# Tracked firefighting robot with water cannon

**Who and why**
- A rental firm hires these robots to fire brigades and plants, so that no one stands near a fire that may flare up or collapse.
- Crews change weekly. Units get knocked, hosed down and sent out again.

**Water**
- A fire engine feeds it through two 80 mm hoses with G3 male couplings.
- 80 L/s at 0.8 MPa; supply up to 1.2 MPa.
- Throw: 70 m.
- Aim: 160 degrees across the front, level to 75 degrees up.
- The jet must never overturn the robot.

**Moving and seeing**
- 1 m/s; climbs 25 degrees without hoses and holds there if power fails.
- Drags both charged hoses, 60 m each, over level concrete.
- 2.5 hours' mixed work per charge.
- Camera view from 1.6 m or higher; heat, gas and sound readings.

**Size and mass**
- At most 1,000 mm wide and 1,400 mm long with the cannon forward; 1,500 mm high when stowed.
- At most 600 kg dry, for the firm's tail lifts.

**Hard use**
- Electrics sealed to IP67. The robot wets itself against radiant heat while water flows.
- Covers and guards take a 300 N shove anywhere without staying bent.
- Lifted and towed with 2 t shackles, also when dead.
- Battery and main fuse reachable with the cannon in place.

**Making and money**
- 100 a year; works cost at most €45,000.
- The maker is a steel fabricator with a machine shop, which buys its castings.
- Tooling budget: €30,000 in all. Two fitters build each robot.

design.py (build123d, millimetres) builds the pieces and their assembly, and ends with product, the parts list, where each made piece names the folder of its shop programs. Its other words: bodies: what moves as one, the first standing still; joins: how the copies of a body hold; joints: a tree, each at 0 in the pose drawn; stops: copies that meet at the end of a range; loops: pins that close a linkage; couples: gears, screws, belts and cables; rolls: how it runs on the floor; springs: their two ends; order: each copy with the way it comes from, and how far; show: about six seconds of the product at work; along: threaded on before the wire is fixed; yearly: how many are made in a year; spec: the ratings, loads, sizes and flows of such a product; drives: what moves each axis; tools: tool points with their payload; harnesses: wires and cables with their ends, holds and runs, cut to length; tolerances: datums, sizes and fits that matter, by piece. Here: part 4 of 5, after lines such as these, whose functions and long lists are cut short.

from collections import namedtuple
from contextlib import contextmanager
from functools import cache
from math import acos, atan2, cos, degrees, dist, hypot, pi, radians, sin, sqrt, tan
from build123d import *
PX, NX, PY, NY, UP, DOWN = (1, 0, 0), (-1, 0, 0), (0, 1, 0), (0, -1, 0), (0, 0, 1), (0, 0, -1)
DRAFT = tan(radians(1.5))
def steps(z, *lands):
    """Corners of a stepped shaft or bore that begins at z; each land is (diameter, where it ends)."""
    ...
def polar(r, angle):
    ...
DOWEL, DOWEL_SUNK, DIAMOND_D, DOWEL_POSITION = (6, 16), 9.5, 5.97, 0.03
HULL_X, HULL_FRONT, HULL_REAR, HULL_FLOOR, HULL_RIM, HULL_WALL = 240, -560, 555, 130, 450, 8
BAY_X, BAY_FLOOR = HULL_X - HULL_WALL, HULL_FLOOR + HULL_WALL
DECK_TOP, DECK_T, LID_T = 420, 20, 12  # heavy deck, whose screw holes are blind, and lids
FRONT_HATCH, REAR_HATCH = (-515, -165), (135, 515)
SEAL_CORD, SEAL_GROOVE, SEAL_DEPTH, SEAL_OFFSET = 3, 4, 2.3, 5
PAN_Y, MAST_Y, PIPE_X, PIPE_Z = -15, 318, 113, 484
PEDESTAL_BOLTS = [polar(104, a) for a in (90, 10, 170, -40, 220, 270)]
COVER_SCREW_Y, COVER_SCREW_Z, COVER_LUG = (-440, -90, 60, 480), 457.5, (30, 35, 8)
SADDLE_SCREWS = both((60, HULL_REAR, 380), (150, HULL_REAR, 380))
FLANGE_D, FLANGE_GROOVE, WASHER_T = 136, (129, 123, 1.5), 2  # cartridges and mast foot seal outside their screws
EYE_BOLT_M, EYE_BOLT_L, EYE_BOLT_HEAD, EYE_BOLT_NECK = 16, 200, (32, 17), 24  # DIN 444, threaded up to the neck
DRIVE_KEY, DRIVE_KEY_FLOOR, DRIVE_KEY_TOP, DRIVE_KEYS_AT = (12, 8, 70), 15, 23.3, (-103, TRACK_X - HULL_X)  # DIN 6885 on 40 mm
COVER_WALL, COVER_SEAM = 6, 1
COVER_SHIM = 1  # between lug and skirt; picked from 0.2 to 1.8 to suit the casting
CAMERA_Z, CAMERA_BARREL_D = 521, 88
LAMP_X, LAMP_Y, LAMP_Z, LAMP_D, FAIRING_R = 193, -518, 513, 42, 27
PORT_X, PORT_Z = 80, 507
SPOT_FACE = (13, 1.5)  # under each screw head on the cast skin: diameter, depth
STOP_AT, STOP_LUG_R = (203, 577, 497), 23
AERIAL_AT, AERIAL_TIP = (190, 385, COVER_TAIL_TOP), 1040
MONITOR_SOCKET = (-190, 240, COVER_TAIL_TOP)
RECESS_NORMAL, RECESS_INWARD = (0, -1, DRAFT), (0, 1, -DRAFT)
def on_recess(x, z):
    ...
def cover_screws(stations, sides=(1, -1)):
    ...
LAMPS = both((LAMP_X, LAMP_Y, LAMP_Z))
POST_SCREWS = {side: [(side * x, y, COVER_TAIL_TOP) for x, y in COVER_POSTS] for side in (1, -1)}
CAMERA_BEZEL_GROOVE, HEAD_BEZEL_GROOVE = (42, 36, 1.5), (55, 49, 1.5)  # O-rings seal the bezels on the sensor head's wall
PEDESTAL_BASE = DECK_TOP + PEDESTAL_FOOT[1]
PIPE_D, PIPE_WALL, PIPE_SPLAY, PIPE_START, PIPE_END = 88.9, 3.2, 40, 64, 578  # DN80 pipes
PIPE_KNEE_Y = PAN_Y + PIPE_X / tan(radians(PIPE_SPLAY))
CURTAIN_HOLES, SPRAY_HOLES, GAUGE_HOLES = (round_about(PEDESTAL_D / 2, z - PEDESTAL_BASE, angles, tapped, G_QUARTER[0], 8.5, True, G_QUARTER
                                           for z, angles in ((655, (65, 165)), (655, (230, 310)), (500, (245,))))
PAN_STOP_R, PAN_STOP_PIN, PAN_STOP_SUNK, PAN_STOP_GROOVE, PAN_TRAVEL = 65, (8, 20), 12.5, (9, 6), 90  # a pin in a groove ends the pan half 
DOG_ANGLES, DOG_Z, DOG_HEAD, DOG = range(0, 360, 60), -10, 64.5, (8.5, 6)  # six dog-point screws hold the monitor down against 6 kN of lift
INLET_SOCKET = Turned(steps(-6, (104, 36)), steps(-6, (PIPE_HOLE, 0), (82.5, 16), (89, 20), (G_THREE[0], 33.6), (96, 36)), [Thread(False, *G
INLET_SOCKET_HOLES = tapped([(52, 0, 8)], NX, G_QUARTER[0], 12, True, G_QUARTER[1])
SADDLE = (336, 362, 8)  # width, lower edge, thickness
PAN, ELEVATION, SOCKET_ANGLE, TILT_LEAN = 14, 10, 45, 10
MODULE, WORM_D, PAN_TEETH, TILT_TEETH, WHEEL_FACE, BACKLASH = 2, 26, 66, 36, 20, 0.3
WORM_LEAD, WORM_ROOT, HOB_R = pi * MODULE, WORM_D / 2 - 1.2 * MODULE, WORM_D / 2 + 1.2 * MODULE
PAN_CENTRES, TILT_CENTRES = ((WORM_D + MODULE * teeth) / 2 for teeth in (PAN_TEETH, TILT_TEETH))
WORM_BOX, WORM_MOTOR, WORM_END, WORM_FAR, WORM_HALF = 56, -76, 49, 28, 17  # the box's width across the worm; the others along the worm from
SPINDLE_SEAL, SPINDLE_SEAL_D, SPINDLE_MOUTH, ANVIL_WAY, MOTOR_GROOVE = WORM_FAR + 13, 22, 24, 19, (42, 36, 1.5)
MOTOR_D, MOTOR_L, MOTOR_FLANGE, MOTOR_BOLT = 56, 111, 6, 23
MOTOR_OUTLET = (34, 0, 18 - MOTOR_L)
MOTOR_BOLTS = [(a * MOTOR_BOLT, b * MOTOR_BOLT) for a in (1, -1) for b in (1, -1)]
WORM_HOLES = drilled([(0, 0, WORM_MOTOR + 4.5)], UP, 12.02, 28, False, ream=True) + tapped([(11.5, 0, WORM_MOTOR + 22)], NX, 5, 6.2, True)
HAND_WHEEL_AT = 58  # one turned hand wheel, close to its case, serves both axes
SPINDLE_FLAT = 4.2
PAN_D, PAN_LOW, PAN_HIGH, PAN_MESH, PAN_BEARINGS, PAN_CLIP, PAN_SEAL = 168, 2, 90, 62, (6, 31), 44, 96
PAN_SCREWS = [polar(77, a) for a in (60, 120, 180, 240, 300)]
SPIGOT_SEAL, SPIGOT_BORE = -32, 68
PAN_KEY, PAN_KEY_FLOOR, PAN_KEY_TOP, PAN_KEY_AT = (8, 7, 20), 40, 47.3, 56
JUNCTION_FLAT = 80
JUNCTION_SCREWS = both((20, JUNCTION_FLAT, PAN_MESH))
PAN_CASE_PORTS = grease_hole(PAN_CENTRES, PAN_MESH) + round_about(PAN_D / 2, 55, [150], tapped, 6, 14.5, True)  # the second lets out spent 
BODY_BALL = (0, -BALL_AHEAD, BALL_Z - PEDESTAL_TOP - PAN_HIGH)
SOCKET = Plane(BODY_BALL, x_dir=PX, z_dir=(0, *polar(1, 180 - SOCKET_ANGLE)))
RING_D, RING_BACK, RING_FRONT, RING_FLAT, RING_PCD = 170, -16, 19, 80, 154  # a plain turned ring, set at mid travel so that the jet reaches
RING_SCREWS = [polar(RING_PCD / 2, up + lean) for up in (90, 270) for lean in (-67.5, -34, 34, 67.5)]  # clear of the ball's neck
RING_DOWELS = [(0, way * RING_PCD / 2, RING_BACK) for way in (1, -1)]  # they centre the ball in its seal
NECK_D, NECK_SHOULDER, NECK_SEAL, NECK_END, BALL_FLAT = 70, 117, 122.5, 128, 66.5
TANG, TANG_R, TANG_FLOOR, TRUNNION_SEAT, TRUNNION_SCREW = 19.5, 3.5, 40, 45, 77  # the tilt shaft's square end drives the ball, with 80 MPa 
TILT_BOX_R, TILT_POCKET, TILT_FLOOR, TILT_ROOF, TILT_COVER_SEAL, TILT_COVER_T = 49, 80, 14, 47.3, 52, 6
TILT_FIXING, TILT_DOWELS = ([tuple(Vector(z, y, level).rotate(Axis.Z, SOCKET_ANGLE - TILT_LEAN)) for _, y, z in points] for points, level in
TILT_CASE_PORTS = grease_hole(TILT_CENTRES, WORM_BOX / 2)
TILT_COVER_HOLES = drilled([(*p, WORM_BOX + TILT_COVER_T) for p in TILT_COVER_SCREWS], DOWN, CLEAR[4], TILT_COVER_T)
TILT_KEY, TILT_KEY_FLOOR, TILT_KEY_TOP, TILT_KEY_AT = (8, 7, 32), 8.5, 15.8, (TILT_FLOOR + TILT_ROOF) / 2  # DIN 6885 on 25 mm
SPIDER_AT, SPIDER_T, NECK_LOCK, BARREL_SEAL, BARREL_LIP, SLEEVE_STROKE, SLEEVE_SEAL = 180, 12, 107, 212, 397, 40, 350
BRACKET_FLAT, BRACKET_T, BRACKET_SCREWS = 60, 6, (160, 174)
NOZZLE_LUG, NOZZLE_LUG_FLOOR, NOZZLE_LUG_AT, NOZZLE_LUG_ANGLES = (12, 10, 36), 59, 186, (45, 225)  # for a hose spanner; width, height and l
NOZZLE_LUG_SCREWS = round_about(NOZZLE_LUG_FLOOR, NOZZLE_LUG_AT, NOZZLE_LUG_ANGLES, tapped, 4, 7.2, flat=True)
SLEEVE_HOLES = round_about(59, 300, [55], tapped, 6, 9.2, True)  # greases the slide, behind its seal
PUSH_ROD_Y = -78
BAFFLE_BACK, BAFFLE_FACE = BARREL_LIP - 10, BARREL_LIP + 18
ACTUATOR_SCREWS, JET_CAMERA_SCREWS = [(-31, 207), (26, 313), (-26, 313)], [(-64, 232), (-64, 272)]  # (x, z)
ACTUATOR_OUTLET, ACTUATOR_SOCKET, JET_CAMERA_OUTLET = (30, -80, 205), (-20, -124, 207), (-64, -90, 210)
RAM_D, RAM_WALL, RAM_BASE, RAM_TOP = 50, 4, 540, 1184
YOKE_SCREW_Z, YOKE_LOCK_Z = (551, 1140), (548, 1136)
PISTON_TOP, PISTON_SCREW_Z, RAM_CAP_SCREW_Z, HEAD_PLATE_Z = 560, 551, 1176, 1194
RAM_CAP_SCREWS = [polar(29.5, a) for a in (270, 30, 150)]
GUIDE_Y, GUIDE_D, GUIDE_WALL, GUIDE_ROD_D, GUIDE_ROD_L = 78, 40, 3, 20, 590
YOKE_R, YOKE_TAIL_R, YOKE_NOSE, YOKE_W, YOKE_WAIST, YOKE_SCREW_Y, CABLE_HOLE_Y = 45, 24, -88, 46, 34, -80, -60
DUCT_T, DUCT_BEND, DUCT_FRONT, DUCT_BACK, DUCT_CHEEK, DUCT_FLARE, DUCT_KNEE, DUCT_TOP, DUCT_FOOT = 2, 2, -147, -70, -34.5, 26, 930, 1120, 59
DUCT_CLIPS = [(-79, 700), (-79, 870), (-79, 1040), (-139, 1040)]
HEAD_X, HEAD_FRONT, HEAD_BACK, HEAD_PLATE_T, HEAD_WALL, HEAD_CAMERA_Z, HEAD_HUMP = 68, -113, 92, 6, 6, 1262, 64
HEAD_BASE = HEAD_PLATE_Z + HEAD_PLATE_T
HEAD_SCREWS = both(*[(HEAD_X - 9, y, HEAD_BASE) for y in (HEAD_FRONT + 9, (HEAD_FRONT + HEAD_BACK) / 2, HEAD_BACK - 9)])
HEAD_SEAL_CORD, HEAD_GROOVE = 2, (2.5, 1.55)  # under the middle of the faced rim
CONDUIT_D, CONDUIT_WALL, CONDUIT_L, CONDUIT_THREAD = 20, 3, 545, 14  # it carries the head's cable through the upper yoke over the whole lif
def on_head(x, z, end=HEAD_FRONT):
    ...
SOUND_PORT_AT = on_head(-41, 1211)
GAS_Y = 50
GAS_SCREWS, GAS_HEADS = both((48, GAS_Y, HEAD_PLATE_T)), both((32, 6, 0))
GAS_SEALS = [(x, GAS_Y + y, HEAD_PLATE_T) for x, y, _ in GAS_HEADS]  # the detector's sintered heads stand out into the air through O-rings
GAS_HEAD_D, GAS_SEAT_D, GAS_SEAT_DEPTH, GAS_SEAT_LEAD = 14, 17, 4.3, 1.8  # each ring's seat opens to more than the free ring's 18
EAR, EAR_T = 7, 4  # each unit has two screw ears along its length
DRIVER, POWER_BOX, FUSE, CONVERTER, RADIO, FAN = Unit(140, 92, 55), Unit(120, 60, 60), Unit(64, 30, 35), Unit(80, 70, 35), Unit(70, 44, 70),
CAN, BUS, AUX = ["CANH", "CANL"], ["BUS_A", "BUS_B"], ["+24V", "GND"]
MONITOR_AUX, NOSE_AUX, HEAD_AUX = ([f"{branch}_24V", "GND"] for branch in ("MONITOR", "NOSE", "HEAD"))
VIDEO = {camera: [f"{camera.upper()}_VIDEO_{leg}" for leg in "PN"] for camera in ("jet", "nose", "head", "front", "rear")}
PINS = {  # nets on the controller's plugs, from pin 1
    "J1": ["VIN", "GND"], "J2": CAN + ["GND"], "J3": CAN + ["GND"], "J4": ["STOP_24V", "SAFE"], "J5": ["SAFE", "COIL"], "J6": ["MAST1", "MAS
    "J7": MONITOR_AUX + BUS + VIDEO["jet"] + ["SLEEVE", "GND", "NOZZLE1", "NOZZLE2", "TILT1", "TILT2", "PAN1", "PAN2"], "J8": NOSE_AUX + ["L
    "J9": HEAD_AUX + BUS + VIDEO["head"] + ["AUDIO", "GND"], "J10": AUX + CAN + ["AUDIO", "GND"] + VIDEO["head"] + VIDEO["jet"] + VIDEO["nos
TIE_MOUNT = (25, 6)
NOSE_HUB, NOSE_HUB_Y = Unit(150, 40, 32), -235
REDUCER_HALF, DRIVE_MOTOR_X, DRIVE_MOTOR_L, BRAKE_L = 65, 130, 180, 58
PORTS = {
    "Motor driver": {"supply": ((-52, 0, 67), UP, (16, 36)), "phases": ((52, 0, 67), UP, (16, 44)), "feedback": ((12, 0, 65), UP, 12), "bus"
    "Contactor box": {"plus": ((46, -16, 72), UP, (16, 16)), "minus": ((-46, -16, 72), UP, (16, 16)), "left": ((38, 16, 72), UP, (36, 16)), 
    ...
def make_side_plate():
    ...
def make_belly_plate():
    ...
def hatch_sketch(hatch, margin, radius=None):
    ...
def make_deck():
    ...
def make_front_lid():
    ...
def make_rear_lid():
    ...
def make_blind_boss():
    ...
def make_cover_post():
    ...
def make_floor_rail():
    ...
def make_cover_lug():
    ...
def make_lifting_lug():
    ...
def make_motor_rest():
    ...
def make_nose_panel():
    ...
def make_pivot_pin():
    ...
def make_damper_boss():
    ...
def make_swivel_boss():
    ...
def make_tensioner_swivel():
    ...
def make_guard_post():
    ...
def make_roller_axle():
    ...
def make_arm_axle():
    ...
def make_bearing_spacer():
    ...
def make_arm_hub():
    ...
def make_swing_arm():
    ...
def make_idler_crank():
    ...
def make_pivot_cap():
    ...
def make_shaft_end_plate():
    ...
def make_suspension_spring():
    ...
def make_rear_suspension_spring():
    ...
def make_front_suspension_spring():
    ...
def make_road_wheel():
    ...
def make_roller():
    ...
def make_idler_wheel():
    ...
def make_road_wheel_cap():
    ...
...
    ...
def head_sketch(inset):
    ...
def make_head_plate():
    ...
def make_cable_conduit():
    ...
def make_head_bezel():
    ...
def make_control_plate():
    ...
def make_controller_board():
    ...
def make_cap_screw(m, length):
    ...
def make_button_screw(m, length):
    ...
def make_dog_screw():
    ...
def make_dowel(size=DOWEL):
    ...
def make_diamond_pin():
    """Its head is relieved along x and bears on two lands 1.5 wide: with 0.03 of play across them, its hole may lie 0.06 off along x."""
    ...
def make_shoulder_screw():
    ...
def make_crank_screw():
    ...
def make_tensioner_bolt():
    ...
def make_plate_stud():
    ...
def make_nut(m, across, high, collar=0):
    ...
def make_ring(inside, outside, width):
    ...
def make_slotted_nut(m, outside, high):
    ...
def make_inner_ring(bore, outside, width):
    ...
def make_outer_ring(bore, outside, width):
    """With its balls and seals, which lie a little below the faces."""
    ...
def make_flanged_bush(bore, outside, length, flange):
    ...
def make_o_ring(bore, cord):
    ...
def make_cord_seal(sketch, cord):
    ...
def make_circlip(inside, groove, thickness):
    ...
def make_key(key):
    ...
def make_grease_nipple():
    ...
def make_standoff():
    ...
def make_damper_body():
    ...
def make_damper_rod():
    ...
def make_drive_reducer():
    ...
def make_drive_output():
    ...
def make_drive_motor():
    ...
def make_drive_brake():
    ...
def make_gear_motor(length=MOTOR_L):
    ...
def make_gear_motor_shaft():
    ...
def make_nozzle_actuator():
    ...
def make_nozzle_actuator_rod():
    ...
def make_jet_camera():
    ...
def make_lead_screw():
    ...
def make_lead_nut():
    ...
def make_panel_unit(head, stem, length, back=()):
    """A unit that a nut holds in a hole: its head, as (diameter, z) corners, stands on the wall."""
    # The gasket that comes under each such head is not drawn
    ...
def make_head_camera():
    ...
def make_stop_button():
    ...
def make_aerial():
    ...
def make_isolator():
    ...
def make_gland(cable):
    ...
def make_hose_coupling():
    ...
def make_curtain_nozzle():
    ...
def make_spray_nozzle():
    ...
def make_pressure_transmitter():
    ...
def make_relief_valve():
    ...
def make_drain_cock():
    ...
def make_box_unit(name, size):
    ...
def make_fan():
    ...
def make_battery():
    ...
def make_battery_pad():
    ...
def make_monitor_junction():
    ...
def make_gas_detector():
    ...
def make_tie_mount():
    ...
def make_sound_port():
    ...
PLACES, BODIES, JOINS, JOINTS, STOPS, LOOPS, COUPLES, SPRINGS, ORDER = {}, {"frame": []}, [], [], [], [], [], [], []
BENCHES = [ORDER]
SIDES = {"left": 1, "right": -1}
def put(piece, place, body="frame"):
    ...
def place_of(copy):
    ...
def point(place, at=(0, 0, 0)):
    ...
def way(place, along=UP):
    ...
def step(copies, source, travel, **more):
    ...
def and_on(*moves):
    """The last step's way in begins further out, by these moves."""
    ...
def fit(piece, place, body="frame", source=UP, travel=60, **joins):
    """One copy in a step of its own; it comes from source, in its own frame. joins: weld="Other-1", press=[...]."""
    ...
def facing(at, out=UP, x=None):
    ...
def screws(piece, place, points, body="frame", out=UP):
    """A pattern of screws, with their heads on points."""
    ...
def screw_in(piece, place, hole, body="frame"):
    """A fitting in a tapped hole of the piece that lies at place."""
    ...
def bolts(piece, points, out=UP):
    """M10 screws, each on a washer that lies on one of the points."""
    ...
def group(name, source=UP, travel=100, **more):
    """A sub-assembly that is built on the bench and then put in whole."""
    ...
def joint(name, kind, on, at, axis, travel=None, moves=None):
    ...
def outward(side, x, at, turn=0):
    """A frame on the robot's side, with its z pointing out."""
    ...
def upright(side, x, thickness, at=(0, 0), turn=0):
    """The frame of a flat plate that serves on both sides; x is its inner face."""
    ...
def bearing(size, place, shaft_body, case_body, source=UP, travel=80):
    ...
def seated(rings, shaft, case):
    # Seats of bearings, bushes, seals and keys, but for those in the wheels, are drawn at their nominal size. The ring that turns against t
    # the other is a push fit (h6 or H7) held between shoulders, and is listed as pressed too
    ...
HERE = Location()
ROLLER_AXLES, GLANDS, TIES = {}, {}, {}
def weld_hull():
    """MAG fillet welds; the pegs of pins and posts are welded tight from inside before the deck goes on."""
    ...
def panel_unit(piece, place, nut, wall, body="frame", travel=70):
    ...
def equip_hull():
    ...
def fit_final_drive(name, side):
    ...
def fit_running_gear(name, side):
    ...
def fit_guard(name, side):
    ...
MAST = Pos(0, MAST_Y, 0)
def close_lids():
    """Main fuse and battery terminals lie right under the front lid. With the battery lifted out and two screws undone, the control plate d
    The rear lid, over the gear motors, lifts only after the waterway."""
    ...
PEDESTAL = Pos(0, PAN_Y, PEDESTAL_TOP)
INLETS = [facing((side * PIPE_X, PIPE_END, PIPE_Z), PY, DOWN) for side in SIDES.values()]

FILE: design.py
def fit_waterway():
    with group("waterway", UP, 850):  # TIG welded; the branches first, while the torch gets all round them
        tube = fit("Pedestal tube", Pos(0, PAN_Y, PEDESTAL_BASE))
        pipes = []
        for side in SIDES.values():
            knee, (x, y) = (side * PIPE_X, PIPE_KNEE_Y, PIPE_Z), polar(1, 90 - side * PIPE_SPLAY)
            branch = fit("Branch pipe", facing(knee, (-x, -y, 0), (-side * y, side * x, 0)), source=DOWN, weld=tube)
            pipes.append(fit("Feed pipe", facing(knee, PY, (-side, 0, 0)), weld=branch))
        fit("Pedestal foot", Pos(0, PAN_Y, DECK_TOP), source=DOWN, weld=tube)
        cap = fit("Pedestal cap", PEDESTAL, weld=tube)
        fit("Pipe saddle", facing((0, HULL_REAR + SADDLE[2], 0), NY, PX), source=DOWN, weld=pipes)
        for inlet, pipe in zip(INLETS, pipes):
            fit("Inlet socket", inlet, weld=pipe)
    bolts("Cap screw M10x25", [(x, PAN_Y + y, PEDESTAL_BASE) for x, y in PEDESTAL_BOLTS])
    bolts("Cap screw M10x25", [(x, y + SADDLE[2], z) for x, y, z in SADDLE_SCREWS], PY)
    for inlet in INLETS:
        mouth = inlet * Pos(0, 0, INLET_SOCKET.outside[-1][1])
        fit("O-ring 90x3", mouth * Pos(0, 0, -1.2))
        fit("Hose coupling", mouth)
        fit("Drain cock", inlet * facing(INLET_SOCKET_HOLES[0].at, PX, PY))
    fit("Pan stop pin", PEDESTAL * Pos(0, PAN_STOP_R, -PAN_STOP_SUNK), travel=20, press=cap)
    for piece, hole in zip(("Spray nozzle", "Spray nozzle", "Pressure transmitter"), SPRAY_HOLES + GAUGE_HOLES):
        screw_in(piece, Pos(0, PAN_Y, PEDESTAL_BASE), hole)
    for hole in CURTAIN_HOLES:
        fit("Curtain nozzle", Pos(0, PAN_Y, PEDESTAL_BASE) * facing(hole.at, -Vector(hole.along), Vector(hole.along).cross(Vector(UP))), travel=20)


def fit_covers():
    """They go on last, and come off with monitor and mast in place."""
    for k, (side, y) in enumerate(((side, y) for side in SIDES.values() for y in COVER_SCREW_Y), 1):
        fit("Cover shim", outward(side, BAY_X, (y, COVER_SCREW_Z)), travel=15, glue=f"Cover lug-{k}")
    with group("front cover", path=[[0, 0, 18], [0, -200, 0], [0, 0, 20], [0, -400, 0]]):
        fit("Front cover", HERE)
        camera = facing(on_recess(0, CAMERA_Z), RECESS_NORMAL)
        fit("Camera barrel", camera)
        fit("Camera bezel", camera * Pos(0, 0, 10))
        panel_unit("Camera", camera * Pos(0, 0, 15), "Panel nut M30", 15 + COVER_WALL)
        panel_unit("Range sensor", facing(on_recess(-PORT_X, PORT_Z), RECESS_NORMAL), "Panel nut M20", COVER_WALL, travel=45)
        panel_unit("Heat sensor", facing(on_recess(PORT_X, PORT_Z), RECESS_NORMAL), "Panel nut M12", COVER_WALL, travel=45)
        for at in LAMPS:
            panel_unit("Headlight", facing(at, RECESS_NORMAL), "Panel nut M20", COVER_WALL, travel=45)
    units = {"left": [("Stop button", STOP_AT, "Panel nut M16"), ("Aerial", AERIAL_AT, "Panel nut M16")], "right": [("Monitor socket", MONITOR_SOCKET, "Panel nut M20")]}
    for name, side in SIDES.items():
        with group(f"{name} rear cover", (side, 0, 0), 260):
            fit(f"{name.title()} rear cover", HERE)
            for piece, at, nut in units[name]:
                panel_unit(piece, Pos(*at), nut, COVER_WALL)
    for hole in cover_screws(COVER_SCREW_Y):
        screws("Cover screw M5x16", HERE, [hole.at], out=tuple(-Vector(hole.along)))
    for side in SIDES.values():
        screws("Button screw M6x16", Pos(0, 0, -SPOT_FACE[1]), POST_SCREWS[side])
        and_on((side * 250, 0, 0))


TURRET = PEDESTAL * Rot(0, 0, PAN)
BODY = TURRET * Pos(0, 0, PAN_HIGH)
RING = BODY * SOCKET.location
BARREL = BODY * facing(BODY_BALL, (0, *polar(1, 180 - ELEVATION)), PX)
TILT_BOX = BODY * Pos(*BODY_BALL) * facing((-RING_FLAT, 0, 0), NX, (0, *polar(1, 180 - TILT_LEAN)))
# At each mesh, with z along the worm and x toward the wheel
MESHES = {"pan": TURRET * facing((PAN_CENTRES, 0, PAN_MESH), PY, NX), "tilt": TILT_BOX * facing((TILT_CENTRES, 0, WORM_BOX / 2), PY, NX)}


def dowels(place, points):
    """A round pin and a diamond pin, on opposite sides of the frame's z."""
    step([put(piece, place * facing((x, y, z - DOWEL_SUNK), UP, (x, y, 0)), "turret") for piece, (x, y, z) in zip(("Dowel", "Diamond pin"), points)], way(place), 20)


def far_bearing(axis):
    return bearing(7201, MESHES[axis] * Pos(0, 0, WORM_FAR), f"{axis} worm", "turret", DOWN, 130)


def fit_worm_drive(axis, far, housing, wheel, teeth, outlet):
    """A sleeve of 18 x 12.5 backs the far bearing's inner ring through the seal's open seat while a puller draws the spindle home, so no balls carry the force."""
    place = MESHES[axis]
    body, motor = f"{axis} worm", place * Pos(0, 0, WORM_MOTOR)
    joint(body, "hinge", "turret", point(place), way(place))
    fit("O-ring 37x2", motor * Pos(0, 0, MOTOR_GROOVE[2] / 2), "turret", DOWN, 20)
    with group(f"{axis} drive", way(place, DOWN), 7 * WORM_LEAD, lead=WORM_LEAD, at=point(place)):
        worm = fit("Worm", place, body)
        rings = [far, bearing(71804, motor * Pos(0, 0, 4), body, "turret", DOWN)]
        step([put("Monitor motor", motor * Rot(0, 0, outlet), "turret"), put("Monitor motor shaft", motor, body)], way(place, DOWN), 40)
        screws("Set screw M5x6", place, [WORM_HOLES[-1].at], body, PX)
    and_on(Vector(way(place, DOWN)) * 120)
    seated(rings, worm, housing)
    screws("Cap screw M4x16", motor, [(*p, -MOTOR_FLANGE) for p in MOTOR_BOLTS], "turret", DOWN)
    fit("Spindle seal", place * Pos(0, 0, SPINDLE_SEAL), "turret", travel=45, press=housing)  # over a thimble that covers the spindle's flat
    with group(f"{axis} hand wheel", way(place), 30):
        fit("Hand wheel", place * Pos(0, 0, HAND_WHEEL_AT) * Rot(0, 0, 180), body)
        screws("Set screw M5x6", place, [(-SPINDLE_FLAT - 6, 0, HAND_WHEEL_AT + 5)], body, NX)
    COUPLES.append({"follows": body, "drive": f"monitor {axis}", "ratio": teeth, "between": [worm, wheel]})

def fit_monitor():
    joint("monitor pan", "hinge", "frame", point(PEDESTAL, (0, 0, 25)), UP, [-PAN_TRAVEL - PAN, PAN_TRAVEL - PAN], "turret")
    joint("monitor tilt", "hinge", "turret", point(BARREL), way(TURRET, NX), [-ELEVATION, 90 - ELEVATION], "barrel")
    with group("monitor", UP, 520):
        housing = fit("Pan housing", TURRET, "turret")
        pan_bearing = far_bearing("pan")
        rings = [bearing(71818, TURRET * Pos(0, 0, PAN_BEARINGS[0]), "frame", "turret", travel=100)]
        spacers = TURRET * Pos(0, 0, PAN_BEARINGS[0] + 13)
        step([put("Pan inner spacer", spacers), put("Pan outer spacer", spacers, "turret")], UP, 90)
        rings.append(bearing(71818, TURRET * Pos(0, 0, PAN_BEARINGS[1]), "frame", "turret"))
        fit("Circlip 115", TURRET * Pos(0, 0, PAN_CLIP), "turret")
        fit("Pan wiper", TURRET * Pos(0, 0, PAN_LOW), "turret", DOWN, press=housing)
        spigot = fit("Pan spigot", TURRET, source=DOWN, travel=120)
        seated(rings, spigot, housing)
        BENCHES[-1].append({"put": [put("Pan key", TURRET * Pos(PAN_KEY_FLOOR, 0, PAN_KEY_AT))], "path": [[6 * v for v in way(TURRET, PX)], [0, 0, 70]]})
        pan_wheel = fit("Pan worm wheel", TURRET * Pos(0, 0, PAN_MESH), travel=70)
        fit("Pan ring nut", TURRET * Pos(0, 0, PAN_MESH + WHEEL_FACE / 2))
        fit("O-ring 75x3", TURRET * Pos(0, 0, PAN_SEAL))
        fit("O-ring 75x3", TURRET * Pos(0, 0, SPIGOT_SEAL), source=DOWN)
        with group("monitor body", UP, 60):  # its foot goes on with flange sealant
            fit("Swivel liner", BODY, "turret", DOWN, press=fit("Monitor body", BODY, "turret"))
        screws("Cap screw M6x90", TURRET, [(*p, PAN_LOW + 6) for p in PAN_SCREWS], "turret", DOWN)
        fit("O-ring 130x4", RING * Pos(0, 0, RING_BACK - 2.2), "turret")
        dowels(RING, RING_DOWELS)
        with group("ball joint", way(RING), 120):
            ring = fit("Ball ring", RING, "turret")
            for piece, side in (("Trunnion bush", 1), ("Tilt shaft bush", -1)):
                fit(piece, RING * facing((side * (RING_FLAT - 10), 0, 0), (side, 0, 0)), "turret", press=ring)
            fit("Monitor ball", BARREL, "barrel", (0, *polar(1, 90 - SOCKET_ANGLE + ELEVATION)), 120)
            trunnion = BARREL * facing((0, 0, 0), PX)
            fit("Trunnion", trunnion, "barrel")
            screws("Cap screw M6x40", trunnion, [(0, 0, TRUNNION_SCREW)], "barrel")
            dowels(TILT_BOX, TILT_DOWELS)
            with group("tilt housing", way(TILT_BOX), 60):
                tilt_housing = fit("Tilt housing", TILT_BOX, "turret")
                fit("O-ring 25x2.5", TILT_BOX * Pos(0, 0, 1.7), "turret", DOWN)
            tilt_bearing = far_bearing("tilt")
            screws("Sealing screw M6x16", TILT_BOX * Pos(0, 0, -6.5), TILT_FIXING, "turret")
            with group("tilt shaft", way(TILT_BOX), 100):
                fit("Tilt shaft", TILT_BOX, "barrel")
                fit("Tilt key", TILT_BOX * Pos(TILT_KEY_FLOOR, 0, TILT_KEY_AT), "barrel", PX)
                tilt_wheel = fit("Tilt worm wheel", TILT_BOX * Pos(0, 0, WORM_BOX / 2), "barrel", DOWN, 80)
            with group("tilt cover", way(TILT_BOX), 60):
                fit("Tilt shaft bush", TILT_BOX * Pos(0, 0, TILT_ROOF), "turret", DOWN, press=fit("Tilt cover", TILT_BOX, "turret"))
                fit("O-ring 75x3", TILT_BOX * Pos(0, 0, TILT_COVER_SEAL), "turret", DOWN)
            screws("Cap screw M4x16", TILT_BOX, [hole.at for hole in TILT_COVER_HOLES], "turret")
        screws("Cap screw M6x40", RING, [(*p, RING_FRONT - 7) for p in RING_SCREWS], "turret")
        fit_worm_drive("pan", pan_bearing, housing, pan_wheel, PAN_TEETH, 0)
        fit_worm_drive("tilt", tilt_bearing, tilt_housing, tilt_wheel, -TILT_TEETH, 270)
        for piece, case, hole in zip(("Grease nipple", "Relief fitting", "Grease nipple"), (TURRET, TURRET, TILT_BOX), PAN_CASE_PORTS + TILT_CASE_PORTS):
            screw_in(piece, case, hole, "turret")  # both cases are packed with waterproof EP2 grease
        box = TURRET * facing((0, JUNCTION_FLAT, PAN_MESH), PY, NX)
        fit("Monitor junction", box, "turret")
        screws("Cap screw M4x12", box, [(x, 0, 5) for x, _, _ in JUNCTION_SCREWS], "turret")
    for a in DOG_ANGLES:
        fit("Dog screw", PEDESTAL * facing((*polar(DOG_HEAD, a), DOG_Z), (*polar(1, a), 0)), travel=50)


def fit_nozzle():
    """Barrel and fog ring go on with thread lock; the base is turned until its bracket hangs below, and locked by a set screw."""
    joint("nozzle pattern", "slide", "barrel", point(BARREL, (0, 0, SLEEVE_SEAL)), way(BARREL), [0, SLEEVE_STROKE], "sleeve")
    with group("nozzle", way(BARREL), 60):
        fit("Nozzle base", BARREL, "barrel")
        for hole in NOZZLE_LUG_SCREWS:
            seat = BARREL * facing(hole.at, -Vector(hole.along), UP)
            fit("Nozzle lug", seat, "barrel", travel=15)
            screws("Cap screw M4x12", seat, [(0, 0, NOZZLE_LUG[1] - 4)], "barrel")
        fit("O-ring 65x3", BARREL * Pos(0, 0, NECK_SEAL), "barrel", DOWN)
        with group("baffle stem", way(BARREL), 60):
            fit("Baffle stem", BARREL, "barrel")
            fit("Nozzle spider", BARREL * Pos(0, 0, SPIDER_AT), "barrel", DOWN)
            screws("Cap screw M8x25", BARREL, [(0, 0, SPIDER_AT)], "barrel", DOWN)
        with group("nozzle barrel", way(BARREL), 200):
            fit("Nozzle barrel", BARREL, "barrel")
            for z, source in ((BARREL_SEAL, DOWN), (SLEEVE_SEAL, UP)):
                fit("O-ring 95x3", BARREL * Pos(0, 0, z), "barrel", source)
        fit("Nozzle sleeve", BARREL, "sleeve", travel=150)
        screw_in("Grease nipple", BARREL, SLEEVE_HOLES[0], "sleeve")
        fit("Fog ring", BARREL, "sleeve")
        fit("Baffle", BARREL, "barrel")
        fit("Baffle washer", BARREL * Pos(0, 0, BAFFLE_FACE), "barrel")
        screws("Button screw M8x40", BARREL, [(0, 0, BAFFLE_FACE + 2)], "barrel")
        under = -BRACKET_FLAT - BRACKET_T
        fit("Nozzle bracket", BARREL * facing((0, -BRACKET_FLAT, 0), NY, PX), "barrel")
        screws("Cap screw M6x16", BARREL, [(0, under, z) for z in BRACKET_SCREWS], "barrel", NY)
        step([put("Nozzle actuator", BARREL, "barrel"), put("Nozzle actuator rod", BARREL * Pos(0, PUSH_ROD_Y, 0), "sleeve")], way(BARREL, DOWN), 12)
        screws("Cap screw M5x10", BARREL, [(x, under - EAR_T, z) for x, z in ACTUATOR_SCREWS], "barrel", NY)
        and_on(Vector(way(BARREL, NY)) * 70)
        fit("Jet camera", BARREL, "barrel", NY)
        screws("Cap screw M5x12", BARREL, [(x, -BRACKET_FLAT, z) for x, z in JET_CAMERA_SCREWS], "barrel", PY)
    screws("Set screw M5x6", BARREL, [(0, NECK_D / 2 + 6, NECK_LOCK)], "barrel", PY)


def fit_mast_head():
    with group("cable guide", path=[[0, -15, 0], [0, 0, 680]]):  # stitch welded
        front = fit("Cable guide front", MAST)
        for name, side in SIDES.items():
            fit(f"Cable guide {name}", MAST * upright(side, YOKE_W / 2, DUCT_T), source=(0, 0, side), weld=front)
    for side in SIDES.values():
        screws("Button screw M5x10", MAST, [(side * (YOKE_W / 2 + DUCT_T), YOKE_SCREW_Y, z) for z in YOKE_SCREW_Z], out=(side, 0, 0))
    body, plate = "mast head", MAST * Pos(0, 0, HEAD_PLATE_Z)
    with group("head plate", UP, 620):
        fit("Head plate", plate, body)
        fit("Guide rod", plate * Pos(0, GUIDE_Y, 0), body, DOWN)
        screws("Sealing screw M8x20", plate, [(0, GUIDE_Y, HEAD_PLATE_T)], body)
        fit("Cable conduit", plate * Pos(0, CABLE_HOLE_Y, 0), body, DOWN)  # with thread sealant
        fit("Panel nut M20", plate * Pos(0, CABLE_HOLE_Y, HEAD_PLATE_T), body)
        GLANDS[body] = fit("Thin cable gland", plate * facing((0, CABLE_HOLE_Y, -CONDUIT_L), DOWN), body)
    screws("Sealing screw M5x16", plate, [(*p, HEAD_PLATE_T) for p in RAM_CAP_SCREWS], body)
    step([put("O-ring 14x2", plate * Pos(x, y, z - (GAS_SEAT_LEAD + GAS_SEAT_DEPTH) / 2), body) for x, y, z in GAS_SEALS], UP, 10)
    fit("Head seal", plate * Pos(0, 0, HEAD_PLATE_T - HEAD_GROOVE[1] / 2), body, travel=20)
    fit("Gas detector", plate * Pos(0, GAS_Y, HEAD_PLATE_T), body)
    screws("Cap screw M4x10", plate * Pos(0, 0, EAR_T), GAS_SCREWS, body)
    with group("sensor head", UP, 60):
        fit("Sensor head", MAST, body)
        front, back = MAST * facing(on_head(0, HEAD_CAMERA_Z), RECESS_NORMAL), MAST * facing(on_head(0, HEAD_CAMERA_Z + 10, HEAD_BACK), (0, 1, DRAFT))
        with group("front bezel", way(front), 60):
            fit("Head bezel", front, body)
            fit("O-ring 50x2", front * Pos(0, 0, HEAD_BEZEL_GROOVE[2] / 2), body, DOWN)
        panel_unit("Head camera", front * Pos(0, 0, 4), "Panel nut M45", 4 + HEAD_WALL, body, 50)
        with group("rear bezel", way(back), 60):
            fit("Camera bezel", back, body)
            fit("O-ring 37x2", back * Pos(0, 0, CAMERA_BEZEL_GROOVE[2] / 2), body, DOWN)
        panel_unit("Camera", back * Pos(0, 0, 5), "Panel nut M30", 5 + HEAD_WALL, body, 50)
        fit("Sound port", MAST * facing(SOUND_PORT_AT, RECESS_NORMAL), body)
    screws("Sealing screw M5x16", MAST * Pos(0, 0, -HEAD_PLATE_T), HEAD_SCREWS, body, DOWN)


weld_hull()
equip_hull()
for side_name, side_sign in SIDES.items():
    fit_final_drive(side_name, side_sign)
for side_name, side_sign in SIDES.items():
    fit_running_gear(side_name, side_sign)
close_lids()
fit_waterway()
fit_monitor()
fit_nozzle()
fit_mast_head()
fit_covers()
for side_name, side_sign in SIDES.items():
    fit_guard(side_name, side_sign)


# ================================================================ Wiring
#   The encoders have cables of their own. A 24 V pack at the stern's release socket opens both brakes of a dead robot for towing.
# 48 V, 5 A: the box's fused outlet -> converter -> 24 V, 10 A -> controller (J1), where it is fused into:
#   VM, 7.2 A, behind the stop relay: the bridges of pan and tilt (2.1 A each) and nozzle (0.6 A) on J7, and of the mast (2.4 A) on J6, whose cables bring back their positions;
#   +24V, 0.8 A, which never leaves the hull: radio (J10) and fan (J11); from it 5 V, 0.5 A and 3.3 V;
#   a branch with a resettable fuse for each cable that goes outside: the monitor's encoders and camera (J7), nose and pressure transmitter (J8), head (J9), stop button (J4).
# The stop button lies in series with the coils of the stop relay and of the contactor (J5): it cuts every drive, and the brakes close.
# CAN joins controller, drivers (J2, J3) and radio. Monitor and head are on an RS-485 bus of their own, so that a burnt cable doesn't stop the tracks.
# Video runs balanced, each camera on its own twisted pair; the cables' screens are earthed in the glands and the plugs' shells.
HARNESSES = []
COLOURS = ("brown", "blue", "white", "green", "pink", "yellow", "black", "grey", "red", "violet", "orange", "white-black", "white-green", "brown-green")
MAIN, MAIN_AMPS, POWER, PHASE, BAY_WIRED = "35 mm2 silicone", 125, "16 mm2 silicone", "10 mm2 silicone", "@right cartridge"


def end(copy, by, at, out, row=PX, **more):
    """A wire's end at a place in the copy's own frame."""
    place = place_of(copy)
    return {"on": copy, "by": by, "at": point(place, at), "out": way(place, out), "row": way(place, row), **more}


def port(copy, name, by, **more):
    at, out, size = PORTS[copy.rpartition("-")[0]][name]
    return end(copy, by, at, out, PY if out[0] or isinstance(size, tuple) and size[1] > size[0] else PX, **{"keyed": "labelled", **more})


def plug(ref):
    return {"board": "Controller board-1", "ref": ref, "keyed": "labelled, and cut to length"}


def gland(copy):
    return {"by": copy, "at": point(place_of(copy), (0, 0, 6)), "along": list(UP)}


def tie(name, d):
    mount = TIES[name]
    return {"tie": mount, "at": point(place_of(mount), (0, 0, TIE_MOUNT[1] + d / 2 + 0.2)), "along": way(place_of(mount), PX)}


def harness(name, after, ends, runs, holds=None, **wiring):
    HARNESSES.append({"name": name, "after": after, "ends": ends, "holds": holds or {}, "runs": runs, **wiring})


def wires(name, after, a, b, via, rows, holds=None, **cover):
    """Single wires, pin to pin; rows are (net, size and colour, amps)."""
    harness(name, after, {"a": a, "b": b}, [{"via": ["a", *via, "b"], **cover}], holds, wires=[[net, f"a.{k}", f"b.{k}", size, amps] for k, (net, size, amps) in enumerate(rows, 1)])


def cores(nets):
    amps = {"PAN": 2.1, "TILT": 2.1, "MAST": 2.4, "NOZZLE": 0.6, **dict.fromkeys(AUX + MONITOR_AUX + NOSE_AUX + HEAD_AUX + PINS["J4"] + ["LAMP"], 0.5)}
    return [[net, str(k), str(k), COLOURS[k - 1], amps.get(net.rstrip("12"), 0.05) / nets.count(net)] for k, net in enumerate(nets, 1)]


def cable(name, after, a, b, via, kind, d, nets=(), holds=None):
    """One jacketed cable, pin to pin."""
    harness(name, after, {"a": a, "b": b}, [["a", *via, "b"]], holds, cables=[{"kind": kind, "d": d, "from": "a", "to": "b", **({"cores": cores(nets)} if nets else {})}])


def pair(plus, minus, size, amps):
    return [(plus, f"{size} red", amps), (minus, f"{size} black", amps)]


def wire_control_plate():
    bench, box = "Fan-1", "Contactor box-1"
    for k, (name, side) in enumerate(SIDES.items(), 1):
        driver = f"Motor driver-{k}"
        wires(f"{name.title()} driver supply", bench, port(box, name, "ferrule", pitch=16), port(driver, "supply", "ferrule", pitch=16), [175, [side * 87, -33, 280]], pair("+48V_DRIVE", "0V", POWER, 60))
        cable(f"{name.title()} driver bus", bench, plug(f"J{k + 1}"), port(driver, "bus", "M8 3"), [190, [side * 95, 32, 285]], "3x0.25 twisted screened cable", 4.2, PINS["J2"])
    wires("Converter supply", bench, port(box, "aux", "ferrule", pitch=7.5), port("Converter-1", "in", "ferrule", pitch=7.5), [180, [-70, -125, 262]], pair("+48V_AUX", "0V", "1.5 mm2", 5), cover="twisted")
    wires("Controller supply", bench, port("Converter-1", "out", "ferrule", pitch=7.5), plug("J1"), [150, [-98, -40, 232]], pair("VIN", "GND", "AWG16", 9.2), cover="twisted")
    wires("Contactor coil", bench, plug("J5"), port(box, "coil", "ferrule", pitch=5), [130, [-22, -38, 248]], pair("SAFE", "COIL", "AWG22", 0.3), cover="twisted")
    wires("Fan lead", bench, plug("J11"), port("Fan-1", "lead", "lead", pitch=2), [220, [72, -45, 205], [72, -110, 225], [45, -135, 258]], pair(*AUX, "AWG24", 0.1), cover="twisted")
    cable("Radio", bench, plug("J10"), port("Radio-1", "data", "M12 12"), [255, [56, 2, 270], [85, -36, 320]], "12x0.25 twisted screened cable", 7, PINS["J10"])


def wire_bay():
    box, battery, fuse = "Contactor box-1", "Battery-1", "Main fuse-1"
    wires("Battery plus", "Battery pad-1", port(battery, "plus", "ferrule"), port(fuse, "in", "ferrule"), [68], [("BAT+", f"{MAIN} red", MAIN_AMPS)])
    wires("Battery minus", "Battery pad-1", port(battery, "minus", "ferrule"), port(box, "minus", "ferrule"), [220], [("0V", f"{MAIN} black", MAIN_AMPS)])
    harness("Isolator", BAY_WIRED, {"fuse": port(fuse, "out", "ferrule"), "box": port(box, "plus", "ferrule"), **{name: port("Isolator-1", name, "ferrule") for name in ("in", "out")}},
            [["fuse", 280, "deck"], ["box", 250, [36, -88, 330], "deck", 350, "motor", 195, "in"], ["motor", 210, "out"]],
            {"deck": tie("power", 18), "motor": tie("left motor", 18)}, wires=[["FUSED", "fuse.1", "in.1", f"{MAIN} red", MAIN_AMPS], ["+48V", "out.1", "box.1", f"{MAIN} red", MAIN_AMPS]])
    wires("Charging", BAY_WIRED, port(battery, "charge", "ferrule", pitch=10), end("Charging socket-1", "ferrule", (0, 0, -30), DOWN, pitch=10), [300, "deck", 345, "motor", 225],
          pair("CHARGE+", "CHARGE-", "4 mm2 silicone", 20), {"deck": tie("charge", 8), "motor": tie("right motor", 8)}, cover="sleeve")
    for k, (name, side) in enumerate(SIDES.items(), 1):
        wires(f"{name.title()} brake release", BAY_WIRED, end("Brake release socket-1", "ferrule", (side * 4, 0, -24), DOWN, PY, pitch=6), port(f"Drive brake-{k}", "release", "lead", pitch=3), [185, "motor", 200],
              pair(f"RELEASE{k}+", f"RELEASE{k}-", "0.75 mm2", 0.6), {"motor": tie(f"{name} brake", 5)}, cover="sleeve")
        driver, motor = f"Motor driver-{k}", f"Drive motor-{k}"
        phases = [(f"{phase}{k}", f"{PHASE} {colour}", 59) for phase, colour in zip("UVW", ("yellow", "green", "blue"))]
        wires(f"{name.title()} motor", BAY_WIRED, port(driver, "phases", "ferrule", pitch=8.5), port(motor, "phases", "lead", pitch=7), [250], phases + pair(f"BRAKE{k}+", f"BRAKE{k}-", "0.75 mm2", 0.6), cover="braid")
        cable(f"{name.title()} encoder", BAY_WIRED, port(driver, "feedback", "M12 8"), port(motor, "feedback", "M12 8"), [255, [side * DRIVE_MOTOR_X + 30, 130, 345]], "8x0.25 twisted screened cable", 6,
              [f"{net} {name}" for net in ("ENC_5V", "ENC_0V", "ENC_A", "ENC_B", "HALL_U", "HALL_V", "HALL_W", "WINDING_TEMP")])


def wire_deck():
    threaded = {"fitted_in_place": True}
    cable("Nose", "@front lid", plug("J8") | threaded, port("Nose junction-1", "in", "M12 8"), [395, [70, 80, 290], [135, -65, 345], "gland", 245, [160, -130, 495], [178, -195, 465]],
          "8x0.14 twisted screened cable", 5, PINS["J8"], {"gland": gland(GLANDS["nose"])})
    sensors = {"right lamp": ("Headlight-2", 24, 125, 265, [NOSE_AUX[0], "LAMP"]), "range": ("Range sensor-1", 30, 108, 195, NOSE_AUX + ["RANGE"]), "camera": ("Camera-2", 40, 102, 185, NOSE_AUX + VIDEO["nose"]),
               "heat": ("Heat sensor-1", 30, 108, 195, NOSE_AUX + ["HEAT"]), "left lamp": ("Headlight-1", 24, 125, 265, [NOSE_AUX[0], "LAMP"])}  # copy, depth of its socket, two lengths, nets
    ends, runs, cables = {}, [], []
    for name, (copy, depth, near, far, nets) in sensors.items():
        by = f"M8 {max(len(nets), 3)}"
        ends |= {f"{name} port": port("Nose junction-1", name, by), name: end(copy, by, (0, 0, -depth), DOWN, keyed="labelled")}
        runs.append([f"{name} port", near, "lid", far, name])
        cables.append({"kind": f"{len(nets)}x0.14 twisted screened cable", "d": 4, "from": f"{name} port", "to": name, "cores": cores(nets)})
    harness("Nose sensors", "@front lid", ends, runs, {"lid": tie("nose", 11)}, cables=cables)
    cable("Pressure", "Pressure transmitter-1", port("Nose junction-1", "pressure", "M8 3"), port("Pressure transmitter-1", "out", "M8 3"), [150], "3x0.14 screened cable", 4, NOSE_AUX + ["PRESSURE"])
    cable("Aerial", "@rear lid", port("Radio-1", "aerial", "SMA", **threaded), end("Aerial-1", "SMA", (0, 0, -22), DOWN), [195, "gland", 335, [200, -10, 490], "lid", 220], "coax RG58", 5,
          holds={"gland": gland(GLANDS["aerial"]), "lid": tie("aerial", 5)})
    cable("Stop button", "@rear lid", plug("J4") | threaded, end("Stop button-1", "screw", (0, 0, -30), DOWN, pitch=4), [315, [90, 60, 320], "gland", 220, [175, 40, 480], "front", 359, "rear", 89],
          "2x0.34 cable", 5, PINS["J4"], {"gland": gland(GLANDS["stop"]), "front": tie("stop front", 5), "rear": tie("stop rear", 5)})
    cable("Mast motor", BAY_WIRED, plug("J6"), end("Mast motor-1", "Micro-Fit 2x3", MOTOR_OUTLET, PX, UP), [250], "6x0.34 screened cable", 5.5, PINS["J6"])
    cable("Monitor feed", "@rear lid", plug("J7") | threaded, end("Monitor socket-1", "M17 14", (0, 0, -18), DOWN, exit=list(NY)), [395, [-70, 85, 290], [-135, -60, 345], "gland", 390, [-175, -30, 505]],
          "14x0.25 twisted screened cable", 7, PINS["J7"], {"gland": gland(GLANDS["monitor"])})


def wire_monitor():
    hub = "Monitor junction-1"
    cable("Monitor loop", "@right rear cover", end("Monitor socket-1", "M17 14", (0, 0, 8), UP), port(hub, "in", "M17 14", exit=way(TURRET, (-0.8, 0.6, 0))), [570], "14x0.25 twisted screened robot cable", 7, PINS["J7"])
    for k, (axis, length, points) in enumerate((("pan", 410, [(-10, -140, 10), (-70, -70, 0), (-97, 20, 30), (-112, 75, 50)]), ("tilt", 325, [(-105, 20, 60), (-115, 75, 74)])), 1):
        cable(f"{axis.title()} motor", "@monitor", end(f"Monitor motor-{k}", "lead", MOTOR_OUTLET, PX, UP, pitch=1), port(hub, axis, "M12 8"), [length, *(point(TURRET, p) for p in points)],
              "8x0.25 twisted screened cable", 5.5, MONITOR_AUX + BUS + [f"{axis.upper()}{n}" for n in (1, 1, 2, 2)])
    cable("Nozzle", "@nozzle", port(hub, "nozzle", "M12 8"), end("Nozzle actuator-1", "lead", ACTUATOR_OUTLET, DOWN, pitch=1), [460, point(TURRET, (70, 50, 200)), point(TURRET, (100, -45, 187))],
          "8x0.14 twisted screened robot cable", 5, MONITOR_AUX + VIDEO["jet"] + ["SLEEVE", "GND", "NOZZLE1", "NOZZLE2"])
    cable("Jet camera", "@nozzle", end("Jet camera-1", "lead", JET_CAMERA_OUTLET, DOWN, pitch=1), end("Nozzle actuator-1", "M8 4", ACTUATOR_SOCKET, DOWN), [140], "4x0.14 twisted screened cable", 4, MONITOR_AUX + VIDEO["jet"])


def wire_mast():
    inside = 2.7 - YOKE_W / 2
    ties = {f"tie {k}": {"tie": "Cable guide right-1", "at": point(MAST, (inside, y, z)), "along": list(UP), "after": "@cable guide"} for k, (y, z) in enumerate(DUCT_CLIPS, 1)}
    hanging = [(-8, -139, 850), (2, -139, 640), (4, -100, 582)]  # the loop that pays out the lift
    cable("Head", "Gas detector-1", plug("J9") | {"fitted_in_place": True}, port("Gas detector-1", "in", "M8 8", fitted_in_place=True),
          [315, "deck", 435, [-165, 10, 535], [-90, 105, 548], "lid", 300, point(MAST, (0, CABLE_HOLE_Y, 520)), point(MAST, (-6, CABLE_HOLE_Y, 560)), point(MAST, (-18, -66, 620)),
           "tie 1", 171, "tie 2", 171, "tie 3", 105, point(MAST, (inside, -110, 1075)), "tie 4",
           560, *(point(MAST, p) for p in hanging), "head", 628, point(MAST, (0, CABLE_HOLE_Y, HEAD_BASE))], "8x0.14 twisted screened chain cable", 5, PINS["J9"],
          {"deck": gland(GLANDS["head"]), "lid": tie("head", 5), **ties, "head": gland(GLANDS["mast head"])})
    for name, copy, depth, length in (("front", "Head camera-1", 38, 115), ("rear", "Camera-1", 40, 135)):
        cable(f"Head {name} camera", "Gas detector-1", port("Gas detector-1", name, "M8 4"), end(copy, "JST PH 4", (0, 0, -depth), DOWN, keyed="labelled"), [length],
              "4x0.14 twisted screened cable", 3.5, HEAD_AUX + VIDEO[name])


wire_control_plate()
wire_bay()
wire_deck()
wire_monitor()
wire_mast()


def copies(name, piece):
    return [place * piece for place in PLACES[name]]


if __name__ == "__main__":
    assembly = Compound(children=[
        *copies("Belly plate", make_belly_plate()),  # Belly plate
        *copies("Side plate", make_side_plate()),  # Side plate
        *copies("Deck", make_deck()),  # Deck
        *copies("Blind boss", make_blind_boss()),  # Blind boss
        *copies("Floor rail", make_floor_rail()),  # Floor rail
        *copies("Motor rest", make_motor_rest()),  # Motor rest
        *copies("Cover lug", make_cover_lug()),  # Cover lug
        *copies("Lifting lug", make_lifting_lug()),  # Lifting lug
        *copies("Pivot pin", make_pivot_pin()),  # Pivot pin
        *copies("Damper boss", make_damper_boss()),  # Damper boss
        *copies("Guard post", make_guard_post()),  # Guard post
        *copies("Roller axle", make_roller_axle()),  # Roller axle
        *copies("Front lid", make_front_lid()),  # Front lid
        *copies("Rear lid", make_rear_lid()),  # Rear lid
        *copies("Cover post", make_cover_post()),  # Cover post
        *copies("Nose panel", make_nose_panel()),  # Nose panel
        *copies("Swing arm", make_swing_arm()),  # Swing arm
        *copies("Idler crank", make_idler_crank()),  # Idler crank
        *copies("Arm hub", make_arm_hub()),  # Arm hub
        *copies("Arm axle", make_arm_axle()),  # Arm axle
        *copies("Bearing spacer", make_bearing_spacer()),  # Bearing spacer
        *copies("Pivot cap", make_pivot_cap()),  # Pivot cap
        *copies("Suspension spring", make_suspension_spring()),  # Suspension spring
        *copies("Rear suspension spring", make_rear_suspension_spring()),  # Rear suspension spring
        *copies("Front suspension spring", make_front_suspension_spring()),  # Front suspension spring
        *copies("Road wheel", make_road_wheel()),  # Road wheel
        *copies("Roller", make_roller()),  # Roller
        *copies("Idler wheel", make_idler_wheel()),  # Idler wheel
        *copies("Road wheel cap", make_road_wheel_cap()),  # Road wheel cap
        *copies("Roller cap", make_roller_cap()),  # Roller cap
        *copies("Idler wheel cap", make_idler_wheel_cap()),  # Idler wheel cap
        *copies("Bearing cartridge", make_bearing_cartridge()),  # Bearing cartridge
        *copies("Drive shaft", make_drive_shaft()),  # Drive shaft
        *copies("Sprocket", make_sprocket()),  # Sprocket
        *copies("Sprocket drum", make_sprocket_drum()),  # Sprocket drum
        *copies("Shaft end plate", make_shaft_end_plate()),  # Shaft end plate
        *copies("Track", make_track()),  # Track
        *copies("Guard plate", make_guard_plate()),  # Guard plate
        *copies("Left guard", make_left_guard()),  # Left guard
        *copies("Right guard", make_right_guard()),  # Right guard
        *copies("Front cover", make_front_cover()),  # Front cover
        *copies("Left rear cover", make_left_rear_cover()),  # Left rear cover
        *copies("Right rear cover", make_right_rear_cover()),  # Right rear cover
        *copies("Camera barrel", make_camera_barrel()),  # Camera barrel
        *copies("Camera bezel", make_camera_bezel()),  # Camera bezel
        *copies("Pedestal foot", make_pedestal_foot()),  # Pedestal foot
        *copies("Pedestal tube", make_pedestal_tube()),  # Pedestal tube
        *copies("Pedestal cap", make_pedestal_cap()),  # Pedestal cap
        *copies("Branch pipe", make_branch_pipe()),  # Branch pipe
        *copies("Feed pipe", make_feed_pipe()),  # Feed pipe
        *copies("Inlet socket", make_inlet_socket()),  # Inlet socket
        *copies("Pipe saddle", make_pipe_saddle()),  # Pipe saddle
        *copies("Pan spigot", make_pan_spigot()),  # Pan spigot
        *copies("Pan housing", make_pan_housing()),  # Pan housing
        *copies("Pan inner spacer", make_pan_inner_spacer()),  # Pan inner spacer
        *copies("Pan outer spacer", make_pan_outer_spacer()),  # Pan outer spacer
        *copies("Worm", make_worm()),  # Worm
        *copies("Hand wheel", make_hand_wheel()),  # Hand wheel
        *copies("Monitor body", make_monitor_body()),  # Monitor body
        *copies("Swivel liner", make_swivel_liner()),  # Swivel liner
        *copies("Ball ring", make_ball_ring()),  # Ball ring
        *copies("Monitor ball", make_monitor_ball()),  # Monitor ball
        *copies("Trunnion", make_trunnion()),  # Trunnion
        *copies("Tilt shaft", make_tilt_shaft()),  # Tilt shaft
        *copies("Tilt housing", make_tilt_housing()),  # Tilt housing
        *copies("Tilt cover", make_tilt_cover()),  # Tilt cover
        *copies("Nozzle base", make_nozzle_base()),  # Nozzle base
        *copies("Nozzle lug", make_nozzle_lug()),  # Nozzle lug
        *copies("Nozzle barrel", make_nozzle_barrel()),  # Nozzle barrel
        *copies("Nozzle sleeve", make_nozzle_sleeve()),  # Nozzle sleeve
        *copies("Fog ring", make_fog_ring()),  # Fog ring
        *copies("Nozzle spider", make_nozzle_spider()),  # Nozzle spider
        *copies("Baffle stem", make_baffle_stem()),  # Baffle stem
        *copies("Baffle", make_baffle()),  # Baffle
        *copies("Nozzle bracket", make_nozzle_bracket()),  # Nozzle bracket
        *copies("Mast foot", make_mast_foot()),  # Mast foot
        *copies("Mast coupling", make_mast_coupling()),  # Mast coupling
        *copies("Mast column", make_mast_column()),  # Mast column
        *copies("Mast ram", make_mast_ram()),  # Mast ram
        *copies("Mast slider", make_mast_slider()),  # Mast slider
        *copies("Mast bush", make_mast_bush()),  # Mast bush
        *copies("Ram cap", make_ram_cap()),  # Ram cap

        *copies("Guide tube", make_guide_tube()),  # Guide tube
        *copies("Guide rod", make_guide_rod()),  # Guide rod
        *copies("Lower yoke", make_lower_yoke()),  # Lower yoke
        *copies("Upper yoke", make_upper_yoke()),  # Upper yoke
        *copies("Cable guide front", make_cable_guide_front()),  # Cable guide front
        *copies("Cable guide left", make_cable_guide_left()),  # Cable guide left
        *copies("Cable guide right", make_cable_guide_right()),  # Cable guide right
        *copies("Head plate", make_head_plate()),  # Head plate
        *copies("Cable conduit", make_cable_conduit()),  # Cable conduit
        *copies("Sensor head", make_sensor_head()),  # Sensor head
        *copies("Head bezel", make_head_bezel()),  # Head bezel
        *copies("Control plate", make_control_plate()),  # Control plate
        *copies("Controller board", make_controller_board()),  # Controller board
        *copies("Swivel boss", make_swivel_boss()),  # Swivel boss
        *copies("Tensioner swivel", make_tensioner_swivel()),  # Tensioner swivel
        *copies("Drive reducer", make_drive_reducer()),  # Drive reducer
        *copies("Drive output", make_drive_output()),  # Drive output
        *copies("Drive motor", make_drive_motor()),  # Drive motor
        *copies("Drive brake", make_drive_brake()),  # Drive brake
        *copies("Track cords", make_track_cords()),  # Track cords
        *copies("Damper body", make_damper_body()),  # Damper body
        *copies("Damper rod", make_damper_rod()),  # Damper rod
        *copies("Preload nut", make_slotted_nut(30, 45, 7)),  # Preload nut
        *copies("Shoulder screw", make_shoulder_screw()),  # Shoulder screw
        *copies("Tensioner bolt", make_tensioner_bolt()),  # Tensioner bolt
        *copies("Tensioner nut", make_nut(EYE_BOLT_M, 24, 14.8)),  # Tensioner nut
        *copies("Crank screw", make_crank_screw()),  # Crank screw
        *copies("Pivot bush", make_flanged_bush(25, 28, 16.5, 35)),  # Pivot bush
        *copies("Guide bush", make_flanged_bush(20.2, 23, 21.5, 30)),  # Guide bush
        *copies("Trunnion bush", make_ring(20.04, 23, 10)),  # Trunnion bush
        *copies("Tilt shaft bush", make_ring(25.04, 28, 10)),  # Tilt shaft bush
        *copies("Axle nut", make_nut(20, 30, 18, 6)),  # Axle nut
        *copies("Bearing 6205 inner ring", make_inner_ring(25, 52, 15)),  # Bearing 6205 inner ring
        *copies("Bearing 6205 outer ring", make_outer_ring(25, 52, 15)),  # Bearing 6205 outer ring
        *copies("Bearing 6201 inner ring", make_inner_ring(12, 32, 10)),  # Bearing 6201 inner ring
        *copies("Bearing 6201 outer ring", make_outer_ring(12, 32, 10)),  # Bearing 6201 outer ring
        *copies("Bearing 7201 inner ring", make_inner_ring(12, 32, 10)),  # Bearing 7201 inner ring
        *copies("Bearing 7201 outer ring", make_outer_ring(12, 32, 10)),  # Bearing 7201 outer ring
        *copies("Bearing 71804 inner ring", make_inner_ring(20, 32, 7)),  # Bearing 71804 inner ring
        *copies("Bearing 71804 outer ring", make_outer_ring(20, 32, 7)),  # Bearing 71804 outer ring
        *copies("Bearing 6009 inner ring", make_inner_ring(45, 75, 16)),  # Bearing 6009 inner ring
        *copies("Bearing 6009 outer ring", make_outer_ring(45, 75, 16)),  # Bearing 6009 outer ring
        *copies("Bearing 71818 inner ring", make_inner_ring(90, 115, 13)),  # Bearing 71818 inner ring
        *copies("Bearing 71818 outer ring", make_outer_ring(90, 115, 13)),  # Bearing 71818 outer ring
        *copies("Circlip 32", make_circlip(27.5, 33.7, 1.2)),  # Circlip 32
        *copies("Circlip 75", make_circlip(67, 78, 2.5)),  # Circlip 75
        *copies("Circlip 115", make_circlip(108, 119, 2.5)),  # Circlip 115
        *copies("Shaft seal", make_ring(45, 62, 8)),  # Shaft seal
        *copies("Hub seal", make_ring(32, 52, 7)),  # Hub seal
        *copies("Mast shaft seal", make_ring(16, 32, 7)),  # Mast shaft seal
        *copies("Spindle seal", make_ring(10, SPINDLE_SEAL_D, 7)),  # Spindle seal
        *copies("Pan wiper", make_ring(100, 108, 3.7)),  # Pan wiper
        *copies("Mast wiper", make_ring(RAM_D, RAM_D + 10, 7)),  # Mast wiper
        *copies("Drive key", make_key(DRIVE_KEY)),  # Drive key
        *copies("Pan key", make_key(PAN_KEY)),  # Pan key
        *copies("Tilt key", make_key(TILT_KEY)),  # Tilt key
        *copies("Front lid seal", make_cord_seal(hatch_sketch(FRONT_HATCH, SEAL_OFFSET), SEAL_CORD)),  # Front lid seal
        *copies("Rear lid seal", make_cord_seal(hatch_sketch(REAR_HATCH, SEAL_OFFSET), SEAL_CORD)),  # Rear lid seal
        *copies("Head seal", make_cord_seal(head_sketch(HEAD_WALL / 2), HEAD_SEAL_CORD)),  # Head seal
        *copies("O-ring 14x2", make_o_ring(14, 2)),  # O-ring 14x2
        *copies("O-ring 25x2.5", make_o_ring(25, 2.5)),  # O-ring 25x2.5
        *copies("O-ring 37x2", make_o_ring(37, 2)),  # O-ring 37x2
        *copies("O-ring 50x2", make_o_ring(50, 2)),  # O-ring 50x2
        *copies("O-ring 65x3", make_o_ring(65, 3)),  # O-ring 65x3
        *copies("O-ring 75x3", make_o_ring(75, 3)),  # O-ring 75x3
        *copies("O-ring 90x3", make_o_ring(90, 3)),  # O-ring 90x3
        *copies("O-ring 95x3", make_o_ring(95, 3)),  # O-ring 95x3
        *copies("O-ring 124x2", make_o_ring(124, 2)),  # O-ring 124x2
        *copies("O-ring 130x4", make_o_ring(130, 4)),  # O-ring 130x4
        *copies("Dowel", make_dowel()),  # Dowel
        *copies("Pan stop pin", make_dowel(PAN_STOP_PIN)),  # Pan stop pin
        *copies("Diamond pin", make_diamond_pin()),  # Diamond pin
        *copies("Grease nipple", make_grease_nipple()),  # Grease nipple
        *copies("Relief fitting", make_relief_valve()),  # Relief fitting
        *copies("Cover shim", make_ring(5.3, 10, COVER_SHIM)),  # Cover shim
        *copies("Washer M10", make_ring(10.5, 20, WASHER_T)),  # Washer M10
        *copies("Dog screw", make_dog_screw()),  # Dog screw
        *copies("Pan ring nut", make_slotted_nut(85, 108, 10)),  # Pan ring nut
        *copies("Baffle washer", make_ring(8.4, 24, 2)),  # Baffle washer
        *copies("Hose coupling", make_hose_coupling()),  # Hose coupling
        *copies("Drain cock", make_drain_cock()),  # Drain cock
        *copies("Curtain nozzle", make_curtain_nozzle()),  # Curtain nozzle
        *copies("Spray nozzle", make_spray_nozzle()),  # Spray nozzle
        *copies("Pressure transmitter", make_pressure_transmitter()),  # Pressure transmitter
        *copies("Monitor motor", make_gear_motor()),  # Monitor motor
        *copies("Monitor motor shaft", make_gear_motor_shaft()),  # Monitor motor shaft
        *copies("Pan worm wheel", make_pan_worm_wheel()),  # Pan worm wheel
        *copies("Tilt worm wheel", make_tilt_worm_wheel()),  # Tilt worm wheel
        *copies("Mast motor", make_gear_motor()),  # Mast motor
        *copies("Mast motor shaft", make_gear_motor_shaft()),  # Mast motor shaft
        *copies("Nozzle actuator", make_nozzle_actuator()),  # Nozzle actuator
        *copies("Nozzle actuator rod", make_nozzle_actuator_rod()),  # Nozzle actuator rod
        *copies("Lead screw", make_lead_screw()),  # Lead screw
        *copies("Lead nut", make_lead_nut()),  # Lead nut
        *copies("Battery", make_battery()),  # Battery
        *copies("Battery pad", make_battery_pad()),  # Battery pad
        *copies("Main fuse", make_box_unit("Main fuse", FUSE)),  # Main fuse
        *copies("Contactor box", make_box_unit("Contactor box", POWER_BOX)),  # Contactor box
        *copies("Motor driver", make_box_unit("Motor driver", DRIVER)),  # Motor driver
        *copies("Converter", make_box_unit("Converter", CONVERTER)),  # Converter
        *copies("Radio", make_box_unit("Radio", RADIO)),  # Radio
        *copies("Fan", make_fan()),  # Fan
        *copies("Standoff", make_standoff()),  # Standoff
        *copies("Plate stud", make_plate_stud()),  # Plate stud
        *copies("Isolator", make_isolator()),  # Isolator
        *copies("Charging socket", make_panel_unit(steps(0, (42, 4), (36, 20)), 30, 30)),  # Charging socket
        *copies("Brake release socket", make_panel_unit(steps(0, (28, 3), (24, 16)), 20, 24)),  # Brake release socket
        *copies("Stop button", make_stop_button()),  # Stop button
        *copies("Aerial", make_aerial()),  # Aerial
        *copies("Monitor socket", make_panel_unit(steps(0, (26, 3), (17, 8)), 20, 18)),  # Monitor socket
        *copies("Headlight", make_panel_unit([(LAMP_D, 0), (LAMP_D, 2), (30, 4)], 20, 24)),  # Headlight
        *copies("Camera", make_panel_unit([(37, 0), (37, 1.5), (28, 3.5), (14, 4.5)], 30, 40)),  # Camera
        *copies("Head camera", make_head_camera()),  # Head camera
        *copies("Jet camera", make_jet_camera()),  # Jet camera
        *copies("Range sensor", make_panel_unit([(30, 0), (30, 2), (28, 3)], 20, 30)),  # Range sensor
        *copies("Heat sensor", make_panel_unit([(18, 0), (18, 2), (16, 3)], 12, 30)),  # Heat sensor
        *copies("Sound port", make_sound_port()),  # Sound port
        *copies("Gas detector", make_gas_detector()),  # Gas detector
        *copies("Nose junction", make_box_unit("Nose junction", NOSE_HUB)),  # Nose junction
        *copies("Monitor junction", make_monitor_junction()),  # Monitor junction
        *copies("Cable gland", make_gland(7)),  # Cable gland
        *copies("Thin cable gland", make_gland(5)),  # Thin cable gland
        *copies("Tie mount", make_tie_mount()),  # Tie mount
        *copies("Panel nut M12", make_nut(12, 17, 4)),  # Panel nut M12
        *copies("Panel nut M16", make_nut(16, 19, 4)),  # Panel nut M16
        *copies("Panel nut M20", make_nut(20, 24, 4)),  # Panel nut M20
        *copies("Panel nut M30", make_nut(30, 36, 5)),  # Panel nut M30
        *copies("Panel nut M45", make_nut(45, 55, 6)),  # Panel nut M45
        *copies("Button screw M5x10", make_button_screw(5, 10)),  # Button screw M5x10
        *copies("Button screw M6x16", make_button_screw(6, 16)),  # Button screw M6x16
        *copies("Button screw M8x40", make_button_screw(8, 40)),  # Button screw M8x40
        *copies("Cap screw M3x6", make_cap_screw(3, 6)),  # Cap screw M3x6
